Hello,

We supply metering sets to switchboard builders and want our own low-voltage current transformer, the window type whose primary is the board's own bar passing through once. We expect to sell 50,000 a year.

It must turn 300 A into 5 A for a meter at 50 Hz, class 0.5 to IEC 61869-2 with a 5 VA burden, on 0.66 kV systems. It has to pass 3 kV for one minute and keep at least 10 mm of creepage from the bar to the secondary. The window takes a 40 x 10 mm bar, flat or upright, or a 30 mm cable.

Space is tight: at most 85 mm wide, 110 mm high and 45 mm along the bar, everything closed. Keep it under 450 g. It runs continuously in panel air at up to 50 °C, and the housing must be V-0. It stands on a plate or on our existing push-in feet, which need two slots in each face, 11 x 3 mm at the mouth, 43 mm apart, centred 3 mm above the base.

Fitters connect 2.5 to 4 mm2 copper wires, sometimes with ring lugs, using screwdrivers set to 2 N m. They work over crowded panels, so we don't want loose parts to drop while wires are connected. Inspectors must see the connections without breaking the seal, which is a wire up to 1 mm thick.

The works cost should be about 8 euros complete. Our works has presses, moulding, machining, die casting, resin casting, coil winding and assembly. Local suppliers cover heat treatment, plating, extrusion, sheet work, printing, cutting and standard hardware.

Please send us a proposal.

Regards,
Purchasing and Product Management

---

**What the meter asks of the steel**

One pass of the bar at 300 A and 5 A out means 60 secondary turns. A 5 VA burden at 5 A needs 1 V, and the winding's own resistance brings that to about 1.2 V. Class 0.5 allows 0.5% ratio error at rated current, 0.75% at 20% and 1.5% at 5%. The current that magnetises the core is what makes the error.

The mechanical loads are small, except at the terminals, where each screw gets 2 N m. The bar at 660 V sets the insulation.

**A ring as tight as the bar allows**

A closed ring of wound strip has no air gap. Stacked laminations would suit a square case, but their joints cost magnetising current, which is scarce here. I choose the ring.

The bar's corners set its bore. Two crossed slots take the bar flat or upright, and all eight slot corners lie on one circle, so the second direction costs no diameter. With a 32 mm round opening for the cable, the corners of the insulating tunnel reach a radius of 25 mm. The coil's bore is 50.8 mm, leaving nearly 0.5 mm a side. The core is 55.5 mm inside, 65 mm outside and 28 mm wide. With the windings it grows to 68.5 mm. About 1 mm of room a side and walls of 2.2 mm make the case 75 mm wide.

The terminals go on top, where they and their cover add 15.8 mm. On a side they would make the case about 91 mm wide, and on the front about 56 mm deep. Both break the limits.

**Half a percent without more steel**

The core's build of 4.75 mm by 28 mm, at 95% fill, gives 126 mm2 of steel. The flux density is 1.2 / (4.44 x 50 x 60 x 0.000126) = 0.72 T. Grain-oriented strip needs roughly 12 A/m there. Over a mean path of 189 mm that is about 2.3 A, or nearly 0.8% of 300 A, which fails the class.

More steel could cure it, but needs nearly twice the section. The core already weighs about 180 g, so the transformer would pass 500 g. A nanocrystalline core would also do it, at a price that the cost aim doesn't invite.

Instead I add a correction winding: one 0.8 mm wire with 59 turns, in parallel with the main winding of two such wires with 60. It carries a third of the current and is one turn in 60 short, which gives back 1/3 x 1/60 = 0.56%. The three wires total 1.51 mm2, so they run at 3.3 A/mm2. At about 0.05 ohm they lose 25 x 0.05 = 1.3 W cold, or about 1.6 W warm and with the steel's share.

The strip's edges would cut the enamel. A thin moulded cap with rounded shoulders covers each end of the core, and polyester tape binds caps and core before winding.

**Two halves that telescope in the tunnel**

The case could be a deep tub with a lid. Its terminal slots would then run over 20 mm in from the lid, and draft would leave one leg looser than the other. I split the case at mid-depth, so that both shells draw along the window and both legs get the same fit.

The split crosses the tunnel, right between bar and coil. A plain butt joint through the 2.6 mm wall would give only 2.6 mm of creepage. So the front shell carries a 12 mm collar that slides over a 1.1 mm sleeve on the rear shell. The path becomes 1.1 + 12 + 1.1 = 14.2 mm.

Filling the case with resin would hold the coil, but the space round it is some 70 cm3. That adds about 100 g and takes the mass past 450 g, besides curing time. Two adhesive foam rings do the job instead. They are 2 mm thick, in gaps of 1.3 mm, so they are squeezed by 35% and don't strain the core.

The shells and cover are flame-retardant polycarbonate, which can be had both grey and clear.

**Clamping wires without squeezing plastic**

Each terminal is a brass saddle, 1 mm thick, over a square M5 nut. A thread cut in the strip would hold little more than one turn, while the nut gives 4 mm. The clamping force, about 2 / (0.2 x 0.005) = 2000 N, closes through plate, wire, saddle and nut, so the case doesn't carry it.

The case does take the torque. The legs stand 10.5 mm apart between centres, so each pushes with 2 / 0.0105 = 190 N on a strip of wall 1 mm by 3.4 mm, or about 56 MPa. That is high for polycarbonate and must be proved.

I prefer terminals that slide into T-slots at the seam to moulded-in ones, which would have to be loaded into the mould at every shot. Sliding in also lets the leads be soldered away from the plastic.

A steel pressure plate stays captive on each screw. Five turns lift it by 2.8 mm, enough for a 4 mm2 stranded wire, with 2.8 mm of the screw still in the nut. The plate's lips straddle the saddle, which keeps it from turning and stops the wire escaping.

**A cover that shows and seals**

The clear cover has a hood over each terminal and a low bridge between them. A raised block on the case fits inside it and stops it turning. One M3 screw in the bridge holds it, with its nut trapped between the shells. The screw leaves its nut after 3.5 mm, but its thread can't fall back through the cover's 2.75 mm hole, so both come away together. A sealing wire passes through 1.6 mm holes in the screw's head and in a rib beside it.

Ring lugs need a notch 7.5 mm wide in each end of the cover. Left open, it would let a fingertip reach the pressure plate, which stands 0.6 mm behind the wall. So a tongue 5.5 mm wide fills it, with a slot of 1 mm on each side. The fitter breaks it out with pliers only for a ring lug, with the cover off and away from the panel. The tongue is as thick as the wall, 1.2 mm, so it needs no V-0 rating at a thinner section. Its slots run out at the cover's rim and need no slide.

**Processes for 50,000 sets**

Shells, cover and caps are injection moulded. The shells need no slides, because every pocket opens to the seam or a face. The cover needs two side pins for its seal holes. Terminals and plates come from progressive dies, so each keeps one thickness and two bends. The core is wound on a mandrel, welded at its end and annealed, which must be done in batches to stay near the cost aim. The sealing screw is cold headed, thread rolled and cross-drilled. Pads and labels are die cut.

Bought parts are the M5 x 10 screws with captive washers, the square nuts, the M3 nut and four 2.9 x 9.5 thread-forming case screws.

**Order of assembly**

Cap and tape the core, wind both windings and wrap the coil. Solder the leads to the terminals and slip in the square nuts. Lay a pad and then the coil in the rear shell, sliding the terminals into their slots, and add the M3 nut. Close with the front shell and its pad, and drive four screws. Coin the plates onto their screws and run these in. Test, label, and fit the cover and its screw.

**Against the brief**

- Ratio and class 0.5: to be tested. I estimate -0.25%, -0.65% and -1.15% at 100%, 20% and 5% of rated current. The 20% point has the least in hand. The class also limits phase displacement, to 30, 45 and 90 minutes at these currents. The correction turns don't reduce that, so it has still to be worked out.
- Window: met. At its narrowest it is 2.65 mm and 2.15 mm larger than the bar and 1.65 mm larger than the cable.
- Size: met, 75 x 96.3 x 40.1 mm with labels, against 85 x 110 x 45 mm.
- Mass: met, 395 g against 450 g.
- Creepage: met, 14.2 mm against 10 mm, at the tunnel seam, the shortest path.
- 3 kV for a minute: to be tested.
- Panel air at 50 °C: to be tested. I expect the case to rise by about 10 K.
- V-0 housing: to be confirmed. The grades must be rated V-0 at the thinnest walls, 1 mm in the shells and 1.2 mm in the clear cover.
- Standing on a plate: met, but the base has 0.5 degrees of draft each way from the seam, so the case can tilt by that much.
- Slots for the feet: met, 11 x 3 mm at the mouth, 43 mm apart and centred 3 mm above the base. Without feet, nothing holds the case along the bar. Please tell me whether your plate will have stops; if not, the case needs a fixing.
- Wires of 2.5 to 4 mm2: met for size. A single wire lies on one side of the screw and tilts the plate, so its grip is to be tested. The side notches are centred on the screws, so a thick wire must lie about 14 degrees askew or be cranked. Ring lugs come in from the ends, and the plate's lips admit rings up to 10 mm wide.
- 2 N m: not shown. Polycarbonate yields at about 60 MPa, and at less when warm, so 56 MPa leaves no margin. The legs need more bearing on the wall, such as a thicker strip, before release, and then a test.
- No loose parts: met for plain wires, once the cover and its captive screw are laid aside. Missed for ring lugs, where screw, washer and plate come out as one unit. Each terminal needs a guide on the case that holds this unit up while the ring slides under; its grip has to be worked out, and it may cost an extra moulding and some of the 13.7 mm of height in hand.
- Visible, sealed connections: met, by the clear cover and 1.6 mm holes for a 1 mm wire. A tongue keeps fingers out of each unused end notch. How cleanly it breaks out is to be tested.
- Cost: not costed. Parts and labour have yet to be added up against your 8 euros. Shells without slides, the correction winding in place of more steel, and foam in place of resin all serve it.

There is no shorting link on the transformer, and the fitter must short the secondary before removing the meter, since touching it open can injure him. Your metering set therefore needs a terminal block with a shorting link, wired between transformer and meter, at a cost on top of the transformer's. It isn't in the model, and I need you to confirm before release that every set will have one.

The model below still lacks the guides and the legs' extra bearing. I hold back its release until it has both, since a screw dropped on live bars can injure the fitter, and a terminal that yields the wall can work loose.

design.py (build123d, millimetres) builds the pieces and their assembly, and ends with product, the parts list, where each made piece names the folder of its shop programs. Its other words: bodies: what moves as one, the first standing still; joins: how the copies of a body hold; joints: a tree, each at 0 in the pose drawn; after: joints that move first; holds_by: the pair that keeps a setting, or hand, or load; stops: copies that meet at the end of a range; followers: pushed along until they touch; order: each copy with the way it comes from, and how far; show: about six seconds of the product at work; set: formed after fitting; comes_out: pulls right out; pushed: stays until it is moved on; in_place: wound, tied or threaded where it sits; yearly: how many are made in a year; spec: the ratings, loads, sizes and flows of such a product; lead: screwed in along its way; tools: tool points with their payload; harnesses: wires and cables with their ends, holds and runs, cut to length.

FILE: design.py
"""Window-type current transformer, 300/5 A, 0.66 kV, class 0.5, 5 VA."""
from math import radians, tan

from build123d import *


# Case; heights count from the window's axis
WIDTH, HEIGHT, DEPTH = 75, 80.5, 40
FACE, TOP = DEPTH / 2, HEIGHT / 2
CORNER_R, EDGE_R = 2.5, 0.8
DRAFT = 0.5
WALL, INNER_WALL, ROOT_R = 2.2, 1.5, 0.6
PLAY, NUT_PLAY = 0.2, 0.1  # a side, between mouldings and what they hold
LIP, LIP_H = 1, 2
# The tunnel's halves telescope, which gives 14 of creepage from the bar to the coil's room
SLEEVE_T, COLLAR_T, COLLAR_H = 1.1, 1.3, 12
TUNNEL_WALL = SLEEVE_T + PLAY + COLLAR_T
BAR_SLOT, BAR_STEP, CABLE_D = (43, 12.5), (32, 14), 32  # CT window for a bar 40 x 10, flat or upright
WELL_D, WELL_PITCH = 7, (64.5, 70.5)
WELL_FLOOR, BOSS_D, BOSS_H, PILOT_D, LEAD_IN = 2, 6.4, 5.5, 2.5, 0.3
FOOT_SLOT, FOOT_X, FOOT_Y = (11, 3), 21.5, -37.2
PLATFORM, PLATFORM_H = (58, 32), 3
BLOCK, BLOCK_H = (27, 29), 3
DECK = TOP + PLATFORM_H

# Labels; the rear face repeats the front's wells, foot slots and primary label
LABEL_T, LABEL_R, RECESS, RECESS_PLAY = 0.1, 0.6, 0.3, 0.25
RATING_LABEL, PRIMARY_LABEL, LABEL_Y = (42, 12), (18, 10.5), 30.7
SECONDARY_LABEL, SECONDARY_X, SECONDARY_Y = (8.5, 9), 26.7, 26.5

# Fasteners
M3, M3_PITCH, M3_CLEAR = 3, 0.5, 3.4
M5, M5_PITCH, M5_CLEAR = 5, 0.8, 5.3
CASE_SCREW = (2.9, 9.5, 5.5, 2.4)  # thread-forming: thread, length, head's diameter and height
TERMINAL_SCREW, SEMS_NECK = (M5, 10, 9.5, 3.7), (4.4, 3.1)  # DIN 6900-3, pan head
WASHER_D, WASHER_BORE, WASHER_T = 9, 4.6, 1.2  # put on before the thread is rolled
NUT_AF, NUT_AC, NUT_H = 5.5, 6.4, 2.4  # ISO 4032 M3
NUT_TOP = DECK + BLOCK_H - WALL
SQUARE_AF, SQUARE_H = 8, 4  # DIN 557 M5, flat side up

PRIMARY_AMPS, SECONDARY_AMPS, HZ = 300, 5, 50
TURNS = PRIMARY_AMPS // SECONDARY_AMPS
WIRE_D, STRANDS = 0.8, 2
CORRECTION_TURNS = TURNS - 1  # a third wire in parallel adds 0.56% to make up for magnetising current
STRAND_AMPS = round(SECONDARY_AMPS / (STRANDS + 1), 2)
CORE_BORE, CORE_D, CORE_W, STRIP_T = 55.5, 65, 28, 0.3
CORE_R, CORE_BUILD = (CORE_D + CORE_BORE) / 4, (CORE_D - CORE_BORE) / 2
CAP_T, CAP_R = 0.75, 0.6
FORMER = (CORE_BUILD, CORE_W + 2 * CAP_T)
# Each layer's build in the bore and elsewhere; out of the bore, the third wire beds between the main turns
LAYERS = {"tape": (0.25, 0.25), "main": (0.9, 0.9), "correction": (0.9, 0.3), "wrap": (0.3, 0.3)}
WINDING_GAP, LEAD_GAP = (3, CORE_W), (18, 14)  # where the wires' ends leave the coil
TAPE_SEAM = (0.3, CORE_W / 2)  # the core tape's lapped ends, where no turn lies
LEAD_ANGLE, LEAD_Y, LEAD_L = 5, 2.5, 25
PAD_W, PAD_T = 7, 2  # squeezed by 35%

# Terminals; heights count from the deck
TERMINAL_X, TERMINAL_W, TERMINAL_L, TERMINAL_H = 21, 10, 11.5, 2
TERMINAL_T, TERMINAL_R = 1, 0.8
SHOULDER, SEAT, HOOK = -1.6, -PLATFORM_H, -PLATFORM_H - WALL - NUT_PLAY  # steps of each leg
HOOK_H, TAG_W, EYE_D, EYE_Z = 2, 5.4, 2.2, -10.5
POCKET_PLAY, POCKET_DRAFT = 0.25, 2  # at the mouth; the pocket closes to 0.05 on the legs
PLATE_T, PLATE_R, PLATE_LIP, LUG_GAP = 1, 0.5, 3.5, 6
PLATE_W = TERMINAL_W + 2 * (PLAY + PLATE_T)
COIN = (6.2, 0.3)  # closes the plate's hole round the screw's neck
PLATE_FLOAT = SEMS_NECK[1] - WASHER_T - PLATE_T + COIN[1]  # what the slack washer springs up by
OPENING = 2.8  # takes a stranded wire of 4 mm2

# Cover; heights count from the deck
COVER_H, COVER_WALL, COVER_R, COVER_DRAFT = 12.5, 1.2, 1.5, 1
BRIDGE_H, VALLEY_FLOOR, VALLEY_MOUTH = 6.8, 20.5, 23
RIB_Y, RIB_T, RIB_H, RIB_FLAT, RIB_RISE = 11.5, 1.2, 10.4, 15, 1.2
SEAL_D, SEAL_H = 1.6, 8.4
SIDE_NOTCH, END_NOTCH = (5, 6), (7.5, 8.5)  # for a wire laid 14 degrees askew, and for a ring lug or an eye
TONGUE_W = 5.5  # keeps fingers out of an end notch until it is broken out for a lug
HEAD_D, HEAD_H, HEAD_R, HEAD_SLOT, CROSS_HOLE_H = 6, 6, 1.8, (1, 1.8), 2.2
SHANK_L, THREAD_L, SHANK_D = 9.5, 4.5, M3 - 0.65 * M3_PITCH  # rolled thread
CAPTIVE_D = 2.75  # the thread is screwed through this hole once, and the shank then runs free in it

UP = (Align.CENTER, Align.CENTER, Align.MIN)
DOWN = (Align.CENTER, Align.CENTER, Align.MAX)
STAND, HANG = (Align.CENTER, Align.MIN), (Align.CENTER, Align.MAX)
SIDES = (1, -1)
SLOPE = tan(radians(DRAFT))
TEE = [(SQUARE_AF, SHOULDER, SEAT), (TAG_W, SEAT, EYE_Z)]  # what of a terminal's leg and nut lies in the shells' T-slots


def window(grow=0):
    """The window at the seam, where the draft leaves it narrowest."""
    less = 2 * FACE * SLOPE
    with BuildSketch() as opening:
        Circle((CABLE_D - less) / 2)
        for long, wide in (BAR_SLOT, BAR_STEP):
            Rectangle(long - less, wide - less)
            Rectangle(wide - less, long - less)
        if grow:
            offset(amount=grow)
    return opening.sketch


def tunnel(grow=0):
    """The window from the seam to the face, widening by the draft."""
    with BuildPart() as bore:
        extrude(window(grow), FACE)
        draft(bore.faces().filter_by(Axis.Z, reverse=True), Plane.XY, -DRAFT)
    return bore.part


def chamber():
    # The coil's room at the seam, inside walls, corner bosses and foot pockets
    with BuildSketch() as room:
        Rectangle(WIDTH - 2 * WALL, HEIGHT - 2 * WALL)
        with GridLocations(*WELL_PITCH, 2, 2):
            Circle(WELL_D / 2 + INNER_WALL, mode=Mode.SUBTRACT)
        with Locations((FOOT_X, FOOT_Y), (-FOOT_X, FOOT_Y)):
            Rectangle(*(size + 2 * INNER_WALL for size in FOOT_SLOT), mode=Mode.SUBTRACT)
        fillet(room.vertices(), WALL / 2)
    return room.sketch


def lap(thick, run_on=0):
    # The lapped seam along both side walls
    with BuildSketch() as seam, GridLocations(WIDTH - 2 * WALL + thick - run_on, 0, 2, 1):
        Rectangle(thick + run_on, WELL_PITCH[1] - 2 * (WELL_D - run_on))
    return seam.sketch


def steps(rows, grow=0):
    """Rectangles one under the other, each given by its width, top and bottom."""
    with BuildSketch() as stepped:
        for wide, top, bottom in rows:
            with Locations((0, top + grow)):
                Rectangle(wide + 2 * grow, top - bottom + 2 * grow, align=HANG)
    return stepped.sketch


def shell_outside(rear):
    """A shell before it is hollowed: the seam is z = 0, the face looks up."""
    with BuildPart() as body:
        with BuildSketch():
            RectangleRounded(WIDTH, HEIGHT, CORNER_R)
        extrude(amount=FACE, taper=DRAFT)
        fillet(body.edges().group_by(Axis.Z)[-1], EDGE_R)
        # Terminal platform, and the block between the terminals that locates the cover
        for (long, deep), top in ((PLATFORM, DECK), (BLOCK, DECK + BLOCK_H)):
            with BuildSketch(), Locations((0, top)):
                Rectangle(long, top - TOP + WALL, align=HANG)
            extrude(amount=deep / 2, taper=DRAFT)
        add(tunnel(), mode=Mode.SUBTRACT)
        # Corner wells for the case screws, and slots for push-in feet
        with BuildSketch(Plane.XY.offset(FACE)), GridLocations(*WELL_PITCH, 2, 2):
            Circle(WELL_D / 2)
        extrude(amount=WELL_FLOOR + (0 if rear else BOSS_H) - FACE, taper=DRAFT, mode=Mode.SUBTRACT)
        with BuildSketch(Plane.XY.offset(FACE)), Locations((FOOT_X, FOOT_Y), (-FOOT_X, FOOT_Y)):
            Rectangle(*FOOT_SLOT)
        extrude(amount=WELL_FLOOR - FACE, taper=DRAFT, mode=Mode.SUBTRACT)
        # Label recesses
        with BuildSketch(Plane.XY.offset(FACE)):
            with Locations((0, -LABEL_Y)):
                RectangleRounded(*PRIMARY_LABEL, LABEL_R)
            if not rear:
                with Locations((0, LABEL_Y)):
                    RectangleRounded(*RATING_LABEL, LABEL_R)
            offset(amount=RECESS_PLAY)
        extrude(amount=-RECESS, mode=Mode.SUBTRACT)
    return body.part


def hollow_shell(rear):
    # What both shells have inside
    reach = PLATFORM_H + WALL
    nut_slot = (NUT_AF + 2 * NUT_PLAY, NUT_H + 2 * PLAY)
    with BuildPart() as room:
        extrude(chamber(), FACE - WALL, taper=DRAFT)
        fillet(room.edges().group_by(Axis.Z)[-1], ROOT_R)
        add(tunnel(TUNNEL_WALL), mode=Mode.SUBTRACT)
    with BuildPart() as shell:
        add(shell_outside(rear))
        add(room.part, mode=Mode.SUBTRACT)
        # Under the deck: a T-slot with a tapered mouth holds each terminal and its nut, below a recess for the plate
        for play, deep, taper in ((NUT_PLAY, PLATFORM[1] / 2 - WALL, DRAFT), (POCKET_PLAY, TERMINAL_L / 2, POCKET_DRAFT)):
            with BuildSketch(), Locations((0, DECK)), GridLocations(2 * TERMINAL_X, 0, 2, 1):
                add(steps(TEE, play))
            extrude(amount=deep, taper=taper, mode=Mode.SUBTRACT)
        with BuildSketch(), Locations((0, DECK)), GridLocations(2 * TERMINAL_X, 0, 2, 1):
            Rectangle(PLATE_W + 2 * POCKET_PLAY, 2 * (PLAY - SHOULDER))
        extrude(amount=(TERMINAL_L + NUT_PLAY) / 2, taper=DRAFT, mode=Mode.SUBTRACT)
        # Under the block: a channel with a stop rib holds the cover nut
        with BuildSketch(), Locations((0, NUT_TOP)):
            Rectangle(BLOCK[0] - 2 * WALL, reach + BLOCK_H, align=HANG)
            with Locations((0, -BLOCK_H)):
                Rectangle(BLOCK[0], reach, align=HANG)
            Rectangle(nut_slot[0] + 2 * INNER_WALL, nut_slot[1] + INNER_WALL, align=HANG, mode=Mode.SUBTRACT)
            Rectangle(*nut_slot, align=HANG)
        extrude(amount=BLOCK[1] / 2 - WALL, taper=DRAFT, mode=Mode.SUBTRACT)
        with BuildSketch(Plane.XY.offset(BLOCK[1] / 2 - WALL)), Locations((0, NUT_TOP - nut_slot[1] / 2)):
            Rectangle(RIB_T, nut_slot[1] + INNER_WALL)
        extrude(amount=NUT_AC / 2 + NUT_PLAY + WALL - BLOCK[1] / 2, taper=DRAFT)
        # Half of the sealing screw's hole
        with Locations(Plane.XZ.offset(-NUT_TOP)):
            Cylinder(M3_CLEAR / 2, 2 * reach, mode=Mode.SUBTRACT)
    return shell.part


def make_front_shell():
    # The collar slides over the rear shell's tunnel, and guides the shell before the terminals enter it
    with BuildPart() as collar:
        extrude(window(TUNNEL_WALL), COLLAR_H)
        draft(collar.faces().filter_by(Axis.Z, reverse=True), Plane.XY, DRAFT)
        add(tunnel(SLEEVE_T + PLAY), mode=Mode.SUBTRACT)
    with BuildPart() as shell:
        add(hollow_shell(rear=False))
        extrude(lap(LIP), -LIP_H)
        add(collar.part, rotation=(180, 0, 0))
        with BuildSketch(), GridLocations(*WELL_PITCH, 2, 2):
            Circle(BOSS_D / 2 + PLAY)
        extrude(amount=BOSS_H, taper=DRAFT, mode=Mode.SUBTRACT)
        with GridLocations(*WELL_PITCH, 2, 2):
            Hole(M3_CLEAR / 2)
    return shell.part


def make_rear_shell():
    # The tunnel is rebated for the collar, and four bosses reach into the front shell to take the screws
    with BuildPart() as rebate:
        Cylinder(CORE_BORE / 2, COLLAR_H + PLAY, align=UP)
        add(tunnel(SLEEVE_T), mode=Mode.SUBTRACT)
    with BuildPart() as shell:
        add(hollow_shell(rear=True))
        add(rebate.part, mode=Mode.SUBTRACT)
        extrude(lap(LIP + PLAY, run_on=PLAY), LIP_H + PLAY, mode=Mode.SUBTRACT)
        with GridLocations(*WELL_PITCH, 2, 2):
            Cone(BOSS_D / 2 - BOSS_H * SLOPE, BOSS_D / 2, BOSS_H, align=DOWN)
        with Locations((0, 0, -BOSS_H)), GridLocations(*WELL_PITCH, 2, 2):
            Cone(PILOT_D / 2, PILOT_D / 2 - FACE * SLOPE, FACE, align=UP, mode=Mode.SUBTRACT)
        chamfer(shell.edges().group_by(Axis.Z)[0], LEAD_IN)
    return shell.part


def cover_form(inset):
    """Two hoods and the valley between them, as a solid that lies inset under the cover's skin."""
    with BuildPart() as form:
        with BuildSketch():
            Rectangle(*(size - 2 * inset for size in PLATFORM))
        extrude(amount=COVER_H - inset, taper=COVER_DRAFT)
        with BuildSketch(Plane.XZ):
            Polygon((-VALLEY_FLOOR / 2, BRIDGE_H), (VALLEY_FLOOR / 2, BRIDGE_H),
                    (VALLEY_MOUTH / 2, COVER_H), (-VALLEY_MOUTH / 2, COVER_H), align=None)
            if inset:
                offset(amount=inset, kind=Kind.INTERSECTION)
        extrude(amount=PLATFORM[1], both=True, mode=Mode.SUBTRACT)
        fillet(form.edges() - form.edges().group_by(Axis.Z)[0], COVER_R - inset / 2)
    return form.part


def cover_outside():
    with BuildPart() as body:
        add(cover_form(0))
        # Two ribs across the valley, which rise toward the hoods
        with BuildPart():
            with BuildSketch(Plane.XY.offset(BRIDGE_H)), GridLocations(0, 2 * RIB_Y, 1, 2):
                Rectangle(VALLEY_MOUTH + COVER_WALL, RIB_T)
            extrude(amount=RIB_H + RIB_RISE - BRIDGE_H, taper=COVER_DRAFT)
            with BuildSketch(Plane.XZ) as dip:
                Polygon((-RIB_FLAT / 2, RIB_H), (RIB_FLAT / 2, RIB_H),
                        (VALLEY_MOUTH / 2, RIB_H + RIB_RISE), (-VALLEY_MOUTH / 2, RIB_H + RIB_RISE), align=None)
                fillet(dip.vertices().group_by(Axis.Y)[0], RIB_FLAT / 2)
            extrude(amount=PLATFORM[1], both=True, mode=Mode.SUBTRACT)
    return body.part


def make_cover():
    with BuildPart() as cover:
        add(cover_outside())
        add(cover_form(COVER_WALL), mode=Mode.SUBTRACT)
        with Locations((0, 0, BLOCK_H)):
            Cylinder(HEAD_D / 2, BRIDGE_H - COVER_WALL - BLOCK_H, align=UP)  # boss under the screw
            Cylinder(M3_CLEAR / 2, BRIDGE_H - COVER_WALL - BLOCK_H, align=UP, mode=Mode.SUBTRACT)
            Hole(CAPTIVE_D / 2)
        # Arched notches for the meter's wires, and straight slots beside the tongue in each end notch
        with BuildSketch(Plane.XZ), GridLocations(2 * TERMINAL_X, 0, 2, 1):
            SlotOverall(2 * SIDE_NOTCH[1], SIDE_NOTCH[0], rotation=90)
        extrude(amount=PLATFORM[1], both=True, mode=Mode.SUBTRACT)
        with BuildSketch(*(Plane.YZ.offset(side * PLATFORM[0] / 2) for side in SIDES)):
            Rectangle(END_NOTCH[0], 2 * END_NOTCH[1])
            Rectangle(TONGUE_W, 2 * COVER_H, mode=Mode.SUBTRACT)
        extrude(amount=2 * COVER_WALL, both=True, mode=Mode.SUBTRACT)
        # Holes for the sealing wire
        with Locations(Plane.XZ * Pos(0, SEAL_H)):
            Hole(SEAL_D / 2)
    return cover.part


def make_core():
    with BuildPart() as core:
        Cylinder(CORE_D / 2, CORE_W)
        Hole(CORE_BORE / 2)
    return core.part


def make_core_cap():
    """A flat ring with round shoulders, which keeps the wire off the core's edges."""
    with BuildPart() as cap:
        Cylinder(CORE_D / 2, CAP_T, align=UP)
        Hole(CORE_BORE / 2)
        fillet(cap.edges().group_by(Axis.Z)[-1], CAP_R)
    return cap.part


def build(layer, with_it=True):
    """What lies on the capped core up to that layer: in the bore, and elsewhere."""
    under = list(LAYERS.values())[:list(LAYERS).index(layer) + with_it]
    return sum(bore for bore, _ in under), sum(rest for _, rest in under)


def make_layer(layer, gap):
    """A layer wound through the core; it starts and ends at the gap in its top."""
    with BuildPart() as wound:
        with BuildSketch(Plane.XZ):
            for (bore, rest), mode in ((build(layer), Mode.ADD), (build(layer, False), Mode.SUBTRACT)):
                with Locations((CORE_R + (rest - bore) / 2, 0)):
                    RectangleRounded(FORMER[0] + bore + rest, FORMER[1] + 2 * rest, CAP_R + rest, mode=mode)
        revolve()
        with BuildSketch(Plane.XZ.offset(-CORE_R)):
            RectangleRounded(*gap, min(gap) / 4)
        extrude(amount=-CORE_BUILD, mode=Mode.SUBTRACT)
    return wound.part


def make_pad():
    """Foam between shell and coil, at its free thickness."""
    with BuildPart() as pad:
        Cylinder(CORE_R + PAD_W / 2, PAD_T, align=UP)
        Hole(CORE_R - PAD_W / 2)
    return pad.part


def channel(wide, high, thick, radius):
    """The section of a strip with both ends bent down; its top is at 0."""
    with BuildSketch() as section:
        RectangleRounded(wide, 2 * high, radius + thick, align=HANG)
        offset(amount=-thick, mode=Mode.SUBTRACT)
        Rectangle(wide, high, align=HANG, mode=Mode.INTERSECT)
    return section.sketch


def make_terminal():
    """A saddle over a square nut; z = 0 is the deck."""
    with BuildPart() as terminal:
        with BuildSketch(Plane.YZ), Locations((0, TERMINAL_H)):
            add(channel(TERMINAL_L, TERMINAL_H - EYE_Z + TAG_W, TERMINAL_T, TERMINAL_R))
        extrude(amount=TERMINAL_W / 2, both=True)
        # Each leg passes the T-slot, hooks under the case's wall and ends in a solder tag
        with BuildSketch(Plane.XZ):
            add(steps([(TERMINAL_W, TERMINAL_H, SHOULDER), *TEE, (TERMINAL_W, HOOK, HOOK - HOOK_H)]))
            with Locations((0, EYE_Z)):
                Circle(TAG_W / 2)
                Circle(EYE_D / 2, mode=Mode.SUBTRACT)
        extrude(amount=TERMINAL_L, both=True, mode=Mode.INTERSECT)
        Hole(M5_CLEAR / 2)
    return terminal.part


def make_pressure_plate():
    """Its lips straddle the terminal: they keep it from turning, and shut the wire in beside the screw."""
    with BuildPart() as plate:
        with BuildSketch(Plane.XZ), Locations((0, PLATE_T)):
            add(channel(PLATE_W, PLATE_LIP + PLATE_T, PLATE_T, PLATE_R))
        extrude(amount=TERMINAL_W / 2, both=True)
        with Locations((PLATE_W / 2, 0)):
            Box(2 * (PLATE_R + PLATE_T), LUG_GAP, 2 * PLATE_LIP, mode=Mode.SUBTRACT)  # for a lug from the end notch
        Cylinder(COIN[0] / 2, COIN[1], align=UP, mode=Mode.SUBTRACT)
        Hole(WASHER_BORE / 2)
    return plate.part


def make_sealing_screw():
    with BuildPart() as screw:
        Cylinder(HEAD_D / 2, HEAD_H, align=UP)
        fillet(screw.edges().sort_by(Axis.Z)[-1], HEAD_R)
        Cylinder(SHANK_D / 2, SHANK_L, align=DOWN)
        with Locations((0, 0, -SHANK_L)):
            Cylinder(M3 / 2, THREAD_L, align=UP)
        with Locations((0, 0, HEAD_H)):
            Box(HEAD_D, *HEAD_SLOT, align=DOWN, mode=Mode.SUBTRACT)
        with Locations(Plane.XZ * Pos(0, CROSS_HOLE_H)):
            Hole(SEAL_D / 2)
    return screw.part


def make_label(size):
    with BuildPart() as label:
        with BuildSketch():
            RectangleRounded(*size, LABEL_R)
        extrude(amount=LABEL_T)
    return label.part


def make_pan_screw(d, length, head_d, head_h, neck=None):
    with BuildPart() as screw:
        Cylinder(head_d / 2, head_h, align=UP)
        fillet(screw.edges().sort_by(Axis.Z)[-1], 0.55 * head_h)
        Cylinder(d / 2, length, align=DOWN)
        chamfer(screw.edges().sort_by(Axis.Z)[0], 0.12 * d)
        if neck:
            with BuildSketch():
                Circle(d)
                Circle(neck[0] / 2, mode=Mode.SUBTRACT)
            extrude(amount=-neck[1], mode=Mode.SUBTRACT)
        with BuildSketch(Plane.XZ, Plane.YZ):
            Polygon((0, 0.3 * head_h), (d / 2, head_h), (-d / 2, head_h), align=None)
        extrude(amount=d / 10, both=True, mode=Mode.SUBTRACT)
    return screw.part


def make_nut():
    with BuildPart() as nut:
        with BuildSketch():
            RegularPolygon(NUT_AF / 2, 6, major_radius=False)
        extrude(amount=NUT_H)
        Hole(M3 / 2)
    return nut.part


def make_square_nut():
    with BuildPart() as nut:
        Box(SQUARE_AF, SQUARE_AF, SQUARE_H, align=UP)
        Hole(M5 / 2)
    return nut.part


def make_spring_washer():
    with BuildPart() as washer:
        Cylinder(WASHER_D / 2, WASHER_T, align=UP)
        Hole(WASHER_BORE / 2)
        with Locations(Location((WASHER_D / 2, 0, WASHER_T / 2), (30, 0, 0))):
            Box(WASHER_D / 2, 0.3, 4 * WASHER_T, mode=Mode.SUBTRACT)
    return washer.part


# Places in the product
FRONT = Pos(0, 0, TOP) * Rot(90, 0, 0)
REAR = Rot(0, 0, 180) * FRONT
DECK_Z = TOP + DECK
PLATE_Z = DECK_Z + TERMINAL_H
POLES = [Rot(0, 0, turn) * Pos(TERMINAL_X, 0) for turn in (0, 180)]  # S1, S2
WELLS = GridLocations(*WELL_PITCH, 2, 2).locations


def lead(n, side, coil, layer, strands, way):
    # A sleeved end of a winding: it lies in a slack loop, and is hooked through a tag's eye and soldered
    start = FRONT * Rot(0, 0, -side * LEAD_ANGLE) * Pos(0, CORE_D / 2 + build(layer)[1], -way * LEAD_Y)
    eye = [side * TERMINAL_X, way * TERMINAL_L / 2, DECK_Z + EYE_Z]
    return {"name": f"Lead S{n} {layer}", "after": f"Terminal-{n}",
            "ends": {"coil": {"on": coil, "by": "lead", "at": list(start.position), "out": [side / 2, way, 0.5]},
                     "tag": {"on": f"Terminal-{n}", "by": "solder", "at": eye, "out": [-side / 2, way, 0]}},
            "runs": [["coil", LEAD_L, "tag"]],
            "wires": [[f"S{n}", "coil.1", "tag.1", f"{strands / 2:g} mm2 yellow",
                       strands * STRAND_AMPS]]}  # enamelled wire in a sleeve


if __name__ == "__main__":
    cap, pad, nut = make_core_cap(), make_pad(), make_nut()
    terminal, plate, washer = make_terminal(), make_pressure_plate(), make_spring_washer()
    case_screw, terminal_screw = make_pan_screw(*CASE_SCREW), make_pan_screw(*TERMINAL_SCREW, SEMS_NECK)
    primary_label, secondary_label = make_label(PRIMARY_LABEL), make_label(SECONDARY_LABEL)
    assembly = Compound(children=[
        REAR * make_rear_shell(),  # Rear shell-1
        FRONT * make_front_shell(),  # Front shell-1
        FRONT * make_core(),  # Core-1
        *[half * Pos(0, 0, CORE_W / 2) * cap for half in (REAR, FRONT)],  # Core cap
        FRONT * make_layer("tape", TAPE_SEAM),  # Core tape-1
        FRONT * make_layer("main", WINDING_GAP),  # Winding-1
        FRONT * make_layer("correction", WINDING_GAP),  # Correction winding-1
        FRONT * make_layer("wrap", LEAD_GAP),  # Wrap-1
        *[half * Pos(0, 0, FACE - WALL - PAD_T) * pad for half in (REAR, FRONT)],  # Pad
        *[FRONT * well * Pos(0, 0, BOSS_H + WELL_FLOOR) * case_screw for well in WELLS],  # Case screw
        Pos(0, 0, TOP + NUT_TOP - NUT_H) * Rot(0, 0, 90) * nut,  # Cover nut-1
        *[pole * Pos(0, 0, DECK_Z) * terminal for pole in POLES],  # Terminal
        *[pole * Pos(0, 0, DECK_Z + SEAT) * make_square_nut() for pole in POLES],  # Terminal nut
        *[pole * Pos(0, 0, PLATE_Z) * plate for pole in POLES],  # Pressure plate
        *[pole * Pos(0, 0, PLATE_Z + PLATE_T) * washer for pole in POLES],  # Spring washer
        *[pole * Pos(0, 0, PLATE_Z + PLATE_T + WASHER_T) * terminal_screw for pole in POLES],  # Terminal screw
        Pos(0, 0, DECK_Z) * make_cover(),  # Cover-1
        Pos(0, 0, DECK_Z + BRIDGE_H) * Rot(0, 0, 70) * make_sealing_screw(),  # Sealing screw-1
        FRONT * Pos(0, LABEL_Y, FACE - RECESS) * make_label(RATING_LABEL),  # Rating label-1
        *[half * Pos(0, -LABEL_Y, FACE - RECESS) * primary_label for half in (REAR, FRONT)],  # Primary label
        *[FRONT * Pos(side * SECONDARY_X, SECONDARY_Y, FACE) * secondary_label for side in SIDES],  # Secondary label
    ])

ABOVE, BELOW, BEFORE, BEHIND = [0, 0, 1], [0, 0, -1], [0, -1, 0], [0, 1, 0]
SLACKEN = 360 * (PLATE_FLOAT + OPENING) / M5_PITCH
SCREW_OUT = TERMINAL_SCREW[1] - WASHER_T - PLATE_T  # right out, for an eye or a ring lug
LIFT = 20  # the cover is then laid aside, so that a screwdriver reaches the terminals
UNSEAL = 360 * (SHANK_L - THREAD_L - COVER_WALL) / M3_PITCH  # out of its nut; it then comes away with the cover
FRONT_LABELS = ["Rating label-1", "Primary label-2", "Secondary label-1", "Secondary label-2"]
SEMS = "pan head screw M5x10 with captive spring washer, DIN 6900-3"
CASE_GREY, LABEL_WHITE = "#dcddd7 plastic", "#e9eae6 plastic"
product = {
    "name": "Window-type current transformer 300/5 A",
    "yearly": 50000,
    "pieces": {
        "Front shell": {"folder": "front_shell", "material": "PC V0", "finish": CASE_GREY},
        "Rear shell": {"folder": "rear_shell", "material": "PC V0", "finish": CASE_GREY},
        "Cover": {"folder": "cover", "material": "PC V0", "finish": "clear"},
        "Core": {"folder": "core", "material": "grain-oriented electrical steel", "finish": "dark grey steel"},
        "Core cap": {"folder": "core_cap", "material": "PP V0", "finish": "white plastic"},
        "Core tape": {"folder": "core_tape", "material": "insulation winding", "finish": "white plastic"},
        "Winding": {"folder": "winding", "material": "copper winding", "finish": "copper"},
        "Correction winding": {"folder": "correction_winding", "material": "copper winding", "finish": "copper"},
        "Wrap": {"folder": "wrap", "material": "insulation winding", "finish": "yellow plastic"},  # polyester tape
        "Pad": {"folder": "pad", "material": "foam", "finish": "black foam"},
        "Terminal": {"folder": "terminal", "material": "brass C260", "finish": "nickel"},
        "Pressure plate": {"folder": "pressure_plate", "material": "steel DC01", "finish": "nickel", "set": True},
        "Sealing screw": {"folder": "sealing_screw", "material": "brass C260", "finish": "nickel"},
        "Rating label": {"folder": "rating_label", "material": "polyester film", "finish": LABEL_WHITE},
        "Primary label": {"folder": "primary_label", "material": "polyester film", "finish": LABEL_WHITE},
        "Secondary label": {"folder": "secondary_label", "material": "polyester film", "finish": LABEL_WHITE},
        "Terminal screw": {"bought": SEMS, "material": "steel", "finish": "nickel", "grams": 3.2,
                           "threads": [{"male": True, "d": M5, "pitch": M5_PITCH,
                                        "from": [0, 0, -SEMS_NECK[1]], "to": [0, 0, -TERMINAL_SCREW[1]]}]},
        "Spring washer": {"bought": SEMS, "material": "spring steel", "finish": "nickel", "grams": 0.4},
        "Terminal nut": {"bought": "square nut M5, DIN 557", "material": "zinc steel", "finish": "zinc steel", "grams": 1.4,
                         "threads": [{"male": False, "d": M5, "pitch": M5_PITCH, "from": [0, 0, 0], "to": [0, 0, SQUARE_H]}]},
        "Case screw": {"bought": "TAPPING 2.9x9.5"},
        "Cover nut": {"bought": "ISO4032 M3"},
    },
    "bodies": {
        "case": ["Rear shell-1", "Front shell-1"],
        "cover": ["Cover-1"],
        "sealing screw": ["Sealing screw-1"],
        **{f"screw S{n}": [f"Terminal screw-{n}", f"Spring washer-{n}"] for n in (1, 2)},
        **{f"plate S{n}": [f"Pressure plate-{n}"] for n in (1, 2)},
    },
    "joins": [
        ["Wrap-1", "Correction winding-1", "glue"],  # adhesive polyester tape
        ["Pad-1", "Rear shell-1", "glue"],  # the pads are self-adhesive on both faces, the labels on one
        ["Pad-2", "Front shell-1", "glue"],
        *[[f"Pad-{n}", "Wrap-1", "glue"] for n in (1, 2)],
        ["Primary label-1", "Rear shell-1", "glue"],
        *[[label, "Front shell-1", "glue"] for label in FRONT_LABELS],
    ],
    "joints": [
        {"name": "lift", "type": "slide", "on": "case", "moves": "cover", "at": [0, 0, DECK_Z], "axis": ABOVE,
         "range": [0, LIFT], "after": {"unseal": UNSEAL}, "comes_out": True,
         "holds_by": "hand"},  # while it is off; in place, the sealing screw clamps it
        {"name": "unseal", "type": "screw", "on": "cover", "moves": "sealing screw", "at": [0, 0, DECK_Z],
         "axis": ABOVE, "pitch": M3_PITCH, "range": [0, UNSEAL], "comes_out": True},
        *[{"name": f"undo S{n}", "type": "screw", "on": "case", "moves": f"screw S{n}",
           "at": [side * TERMINAL_X, 0, PLATE_Z], "axis": ABOVE, "pitch": M5_PITCH,
           "range": [0, 360 * SCREW_OUT / M5_PITCH], "after": {"unseal": UNSEAL, "lift": LIFT}, "comes_out": True}
          for n, side in enumerate(SIDES, 1)],
        *[{"name": f"open S{n}", "type": "slide", "on": "case", "moves": f"plate S{n}",
           "at": [side * TERMINAL_X, 0, PLATE_Z], "axis": ABOVE, "comes_out": True,
           "range": [-NUT_PLAY, SCREW_OUT - PLATE_FLOAT]}  # from the terminal's play in its pocket
          for n, side in enumerate(SIDES, 1)],
    ],
    "followers": [{"joint": f"open S{n}", "pushed": True,  # each plate is captive between its screw's thread and washer
                   "between": [f"Pressure plate-{n}", f"Terminal screw-{n}", f"Spring washer-{n}"]} for n in (1, 2)],
    "stops": [
        {"joint": "unseal", "at": 0, "between": ["Sealing screw-1", "Cover-1"]},
        {"joint": "lift", "at": 0, "between": ["Cover-1", "Front shell-1"]},
        *[{"joint": f"open S{n}", "at": 0, "between": [f"Pressure plate-{n}", f"Terminal-{n}"]} for n in (1, 2)],
    ],
    "harnesses": [lead(n, side, *winding) for n, side in enumerate(SIDES, 1)
                  for winding in (("Winding-1", "main", STRANDS, -1), ("Correction winding-1", "correction", 1, 1))],
    "order": [
        {"put": ["Rear shell-1"]},
        {"put": ["Pad-1"], "from": BEFORE, "travel": DEPTH},
        {"group": "coil", "steps": [
            {"put": ["Core-1"]},
            {"put": ["Core cap-1"], "from": BEHIND, "travel": DEPTH},
            {"put": ["Core cap-2"], "from": BEFORE, "travel": DEPTH},
            *[{"put": [f"{layer}-1"], "in_place": "wound"}
              for layer in ("Core tape", "Winding", "Correction winding", "Wrap")],
            {"put": ["Terminal-1", "Terminal-2"], "from": ABOVE, "travel": LIFT},  # soldered away from the case
            *[{"put": [f"Terminal nut-{n}"], "from": [side, 0, 0], "travel": LIFT} for n, side in enumerate(SIDES, 1)]]},
        {"put": ["@coil"], "from": BEFORE, "travel": DEPTH},
        {"put": ["Cover nut-1"], "from": BEFORE, "travel": DEPTH},
        {"group": "front", "steps": [
            {"put": ["Front shell-1"]},
            {"put": ["Pad-2"], "from": BEHIND, "travel": DEPTH}]},
        {"put": ["@front"], "from": BEFORE, "travel": DEPTH},
        {"put": [f"Case screw-{n}" for n in (1, 2, 3, 4)], "from": BEFORE, "travel": DEPTH},
        *[{"group": f"clamp S{n}", "steps": [
            {"put": [f"Terminal screw-{n}", f"Spring washer-{n}"]},
            {"put": [f"Pressure plate-{n}"], "from": BELOW, "travel": LIFT}]} for n in (1, 2)],
        *[{"put": [f"@clamp S{n}"], "from": ABOVE, "travel": LIFT} for n in (1, 2)],
        {"put": FRONT_LABELS, "from": BEFORE, "travel": LIFT},
        {"put": ["Primary label-1"], "from": BEHIND, "travel": LIFT},
        {"put": ["Cover-1"], "from": ABOVE, "travel": LIFT},
        {"put": ["Sealing screw-1"], "from": ABOVE, "travel": LIFT, "lead": M3_PITCH, "at": [0, 0, DECK_Z]},
    ],
    "show": [  # the installer takes the cover off, opens both clamps for the meter's wires, and closes up
        {"move": {"unseal": UNSEAL}, "seconds": 1},
        {"move": {"lift": LIFT}, "seconds": 0.8},
        {"move": {"undo S1": SLACKEN, "undo S2": SLACKEN}, "seconds": 1.2},
        {"move": {"undo S1": 0, "undo S2": 0}, "seconds": 1.2},
        {"move": {"lift": 0}, "seconds": 0.8},
        {"move": {"unseal": 0}, "seconds": 1},
    ],
    "spec": {  # the installer fixes the case by push-in feet in its slots; they are accessories
        "size": [WIDTH, DEPTH, DECK_Z + BRIDGE_H + HEAD_H], "grams": 395,
        "volts": 660, "amps": PRIMARY_AMPS, "hz": HZ, "ka": 18, "watts_lost": 1.6, "cooling": "AN",
        "mates": [["Front shell-1", "CT window 40"]],
        "swap": {"pull": BEFORE, "grip": "Front shell-1", "live": False, "tools": True},
        "loads": [{"joint": f"undo S{n}", "newton_metres": 2} for n in (1, 2)],
    },
}
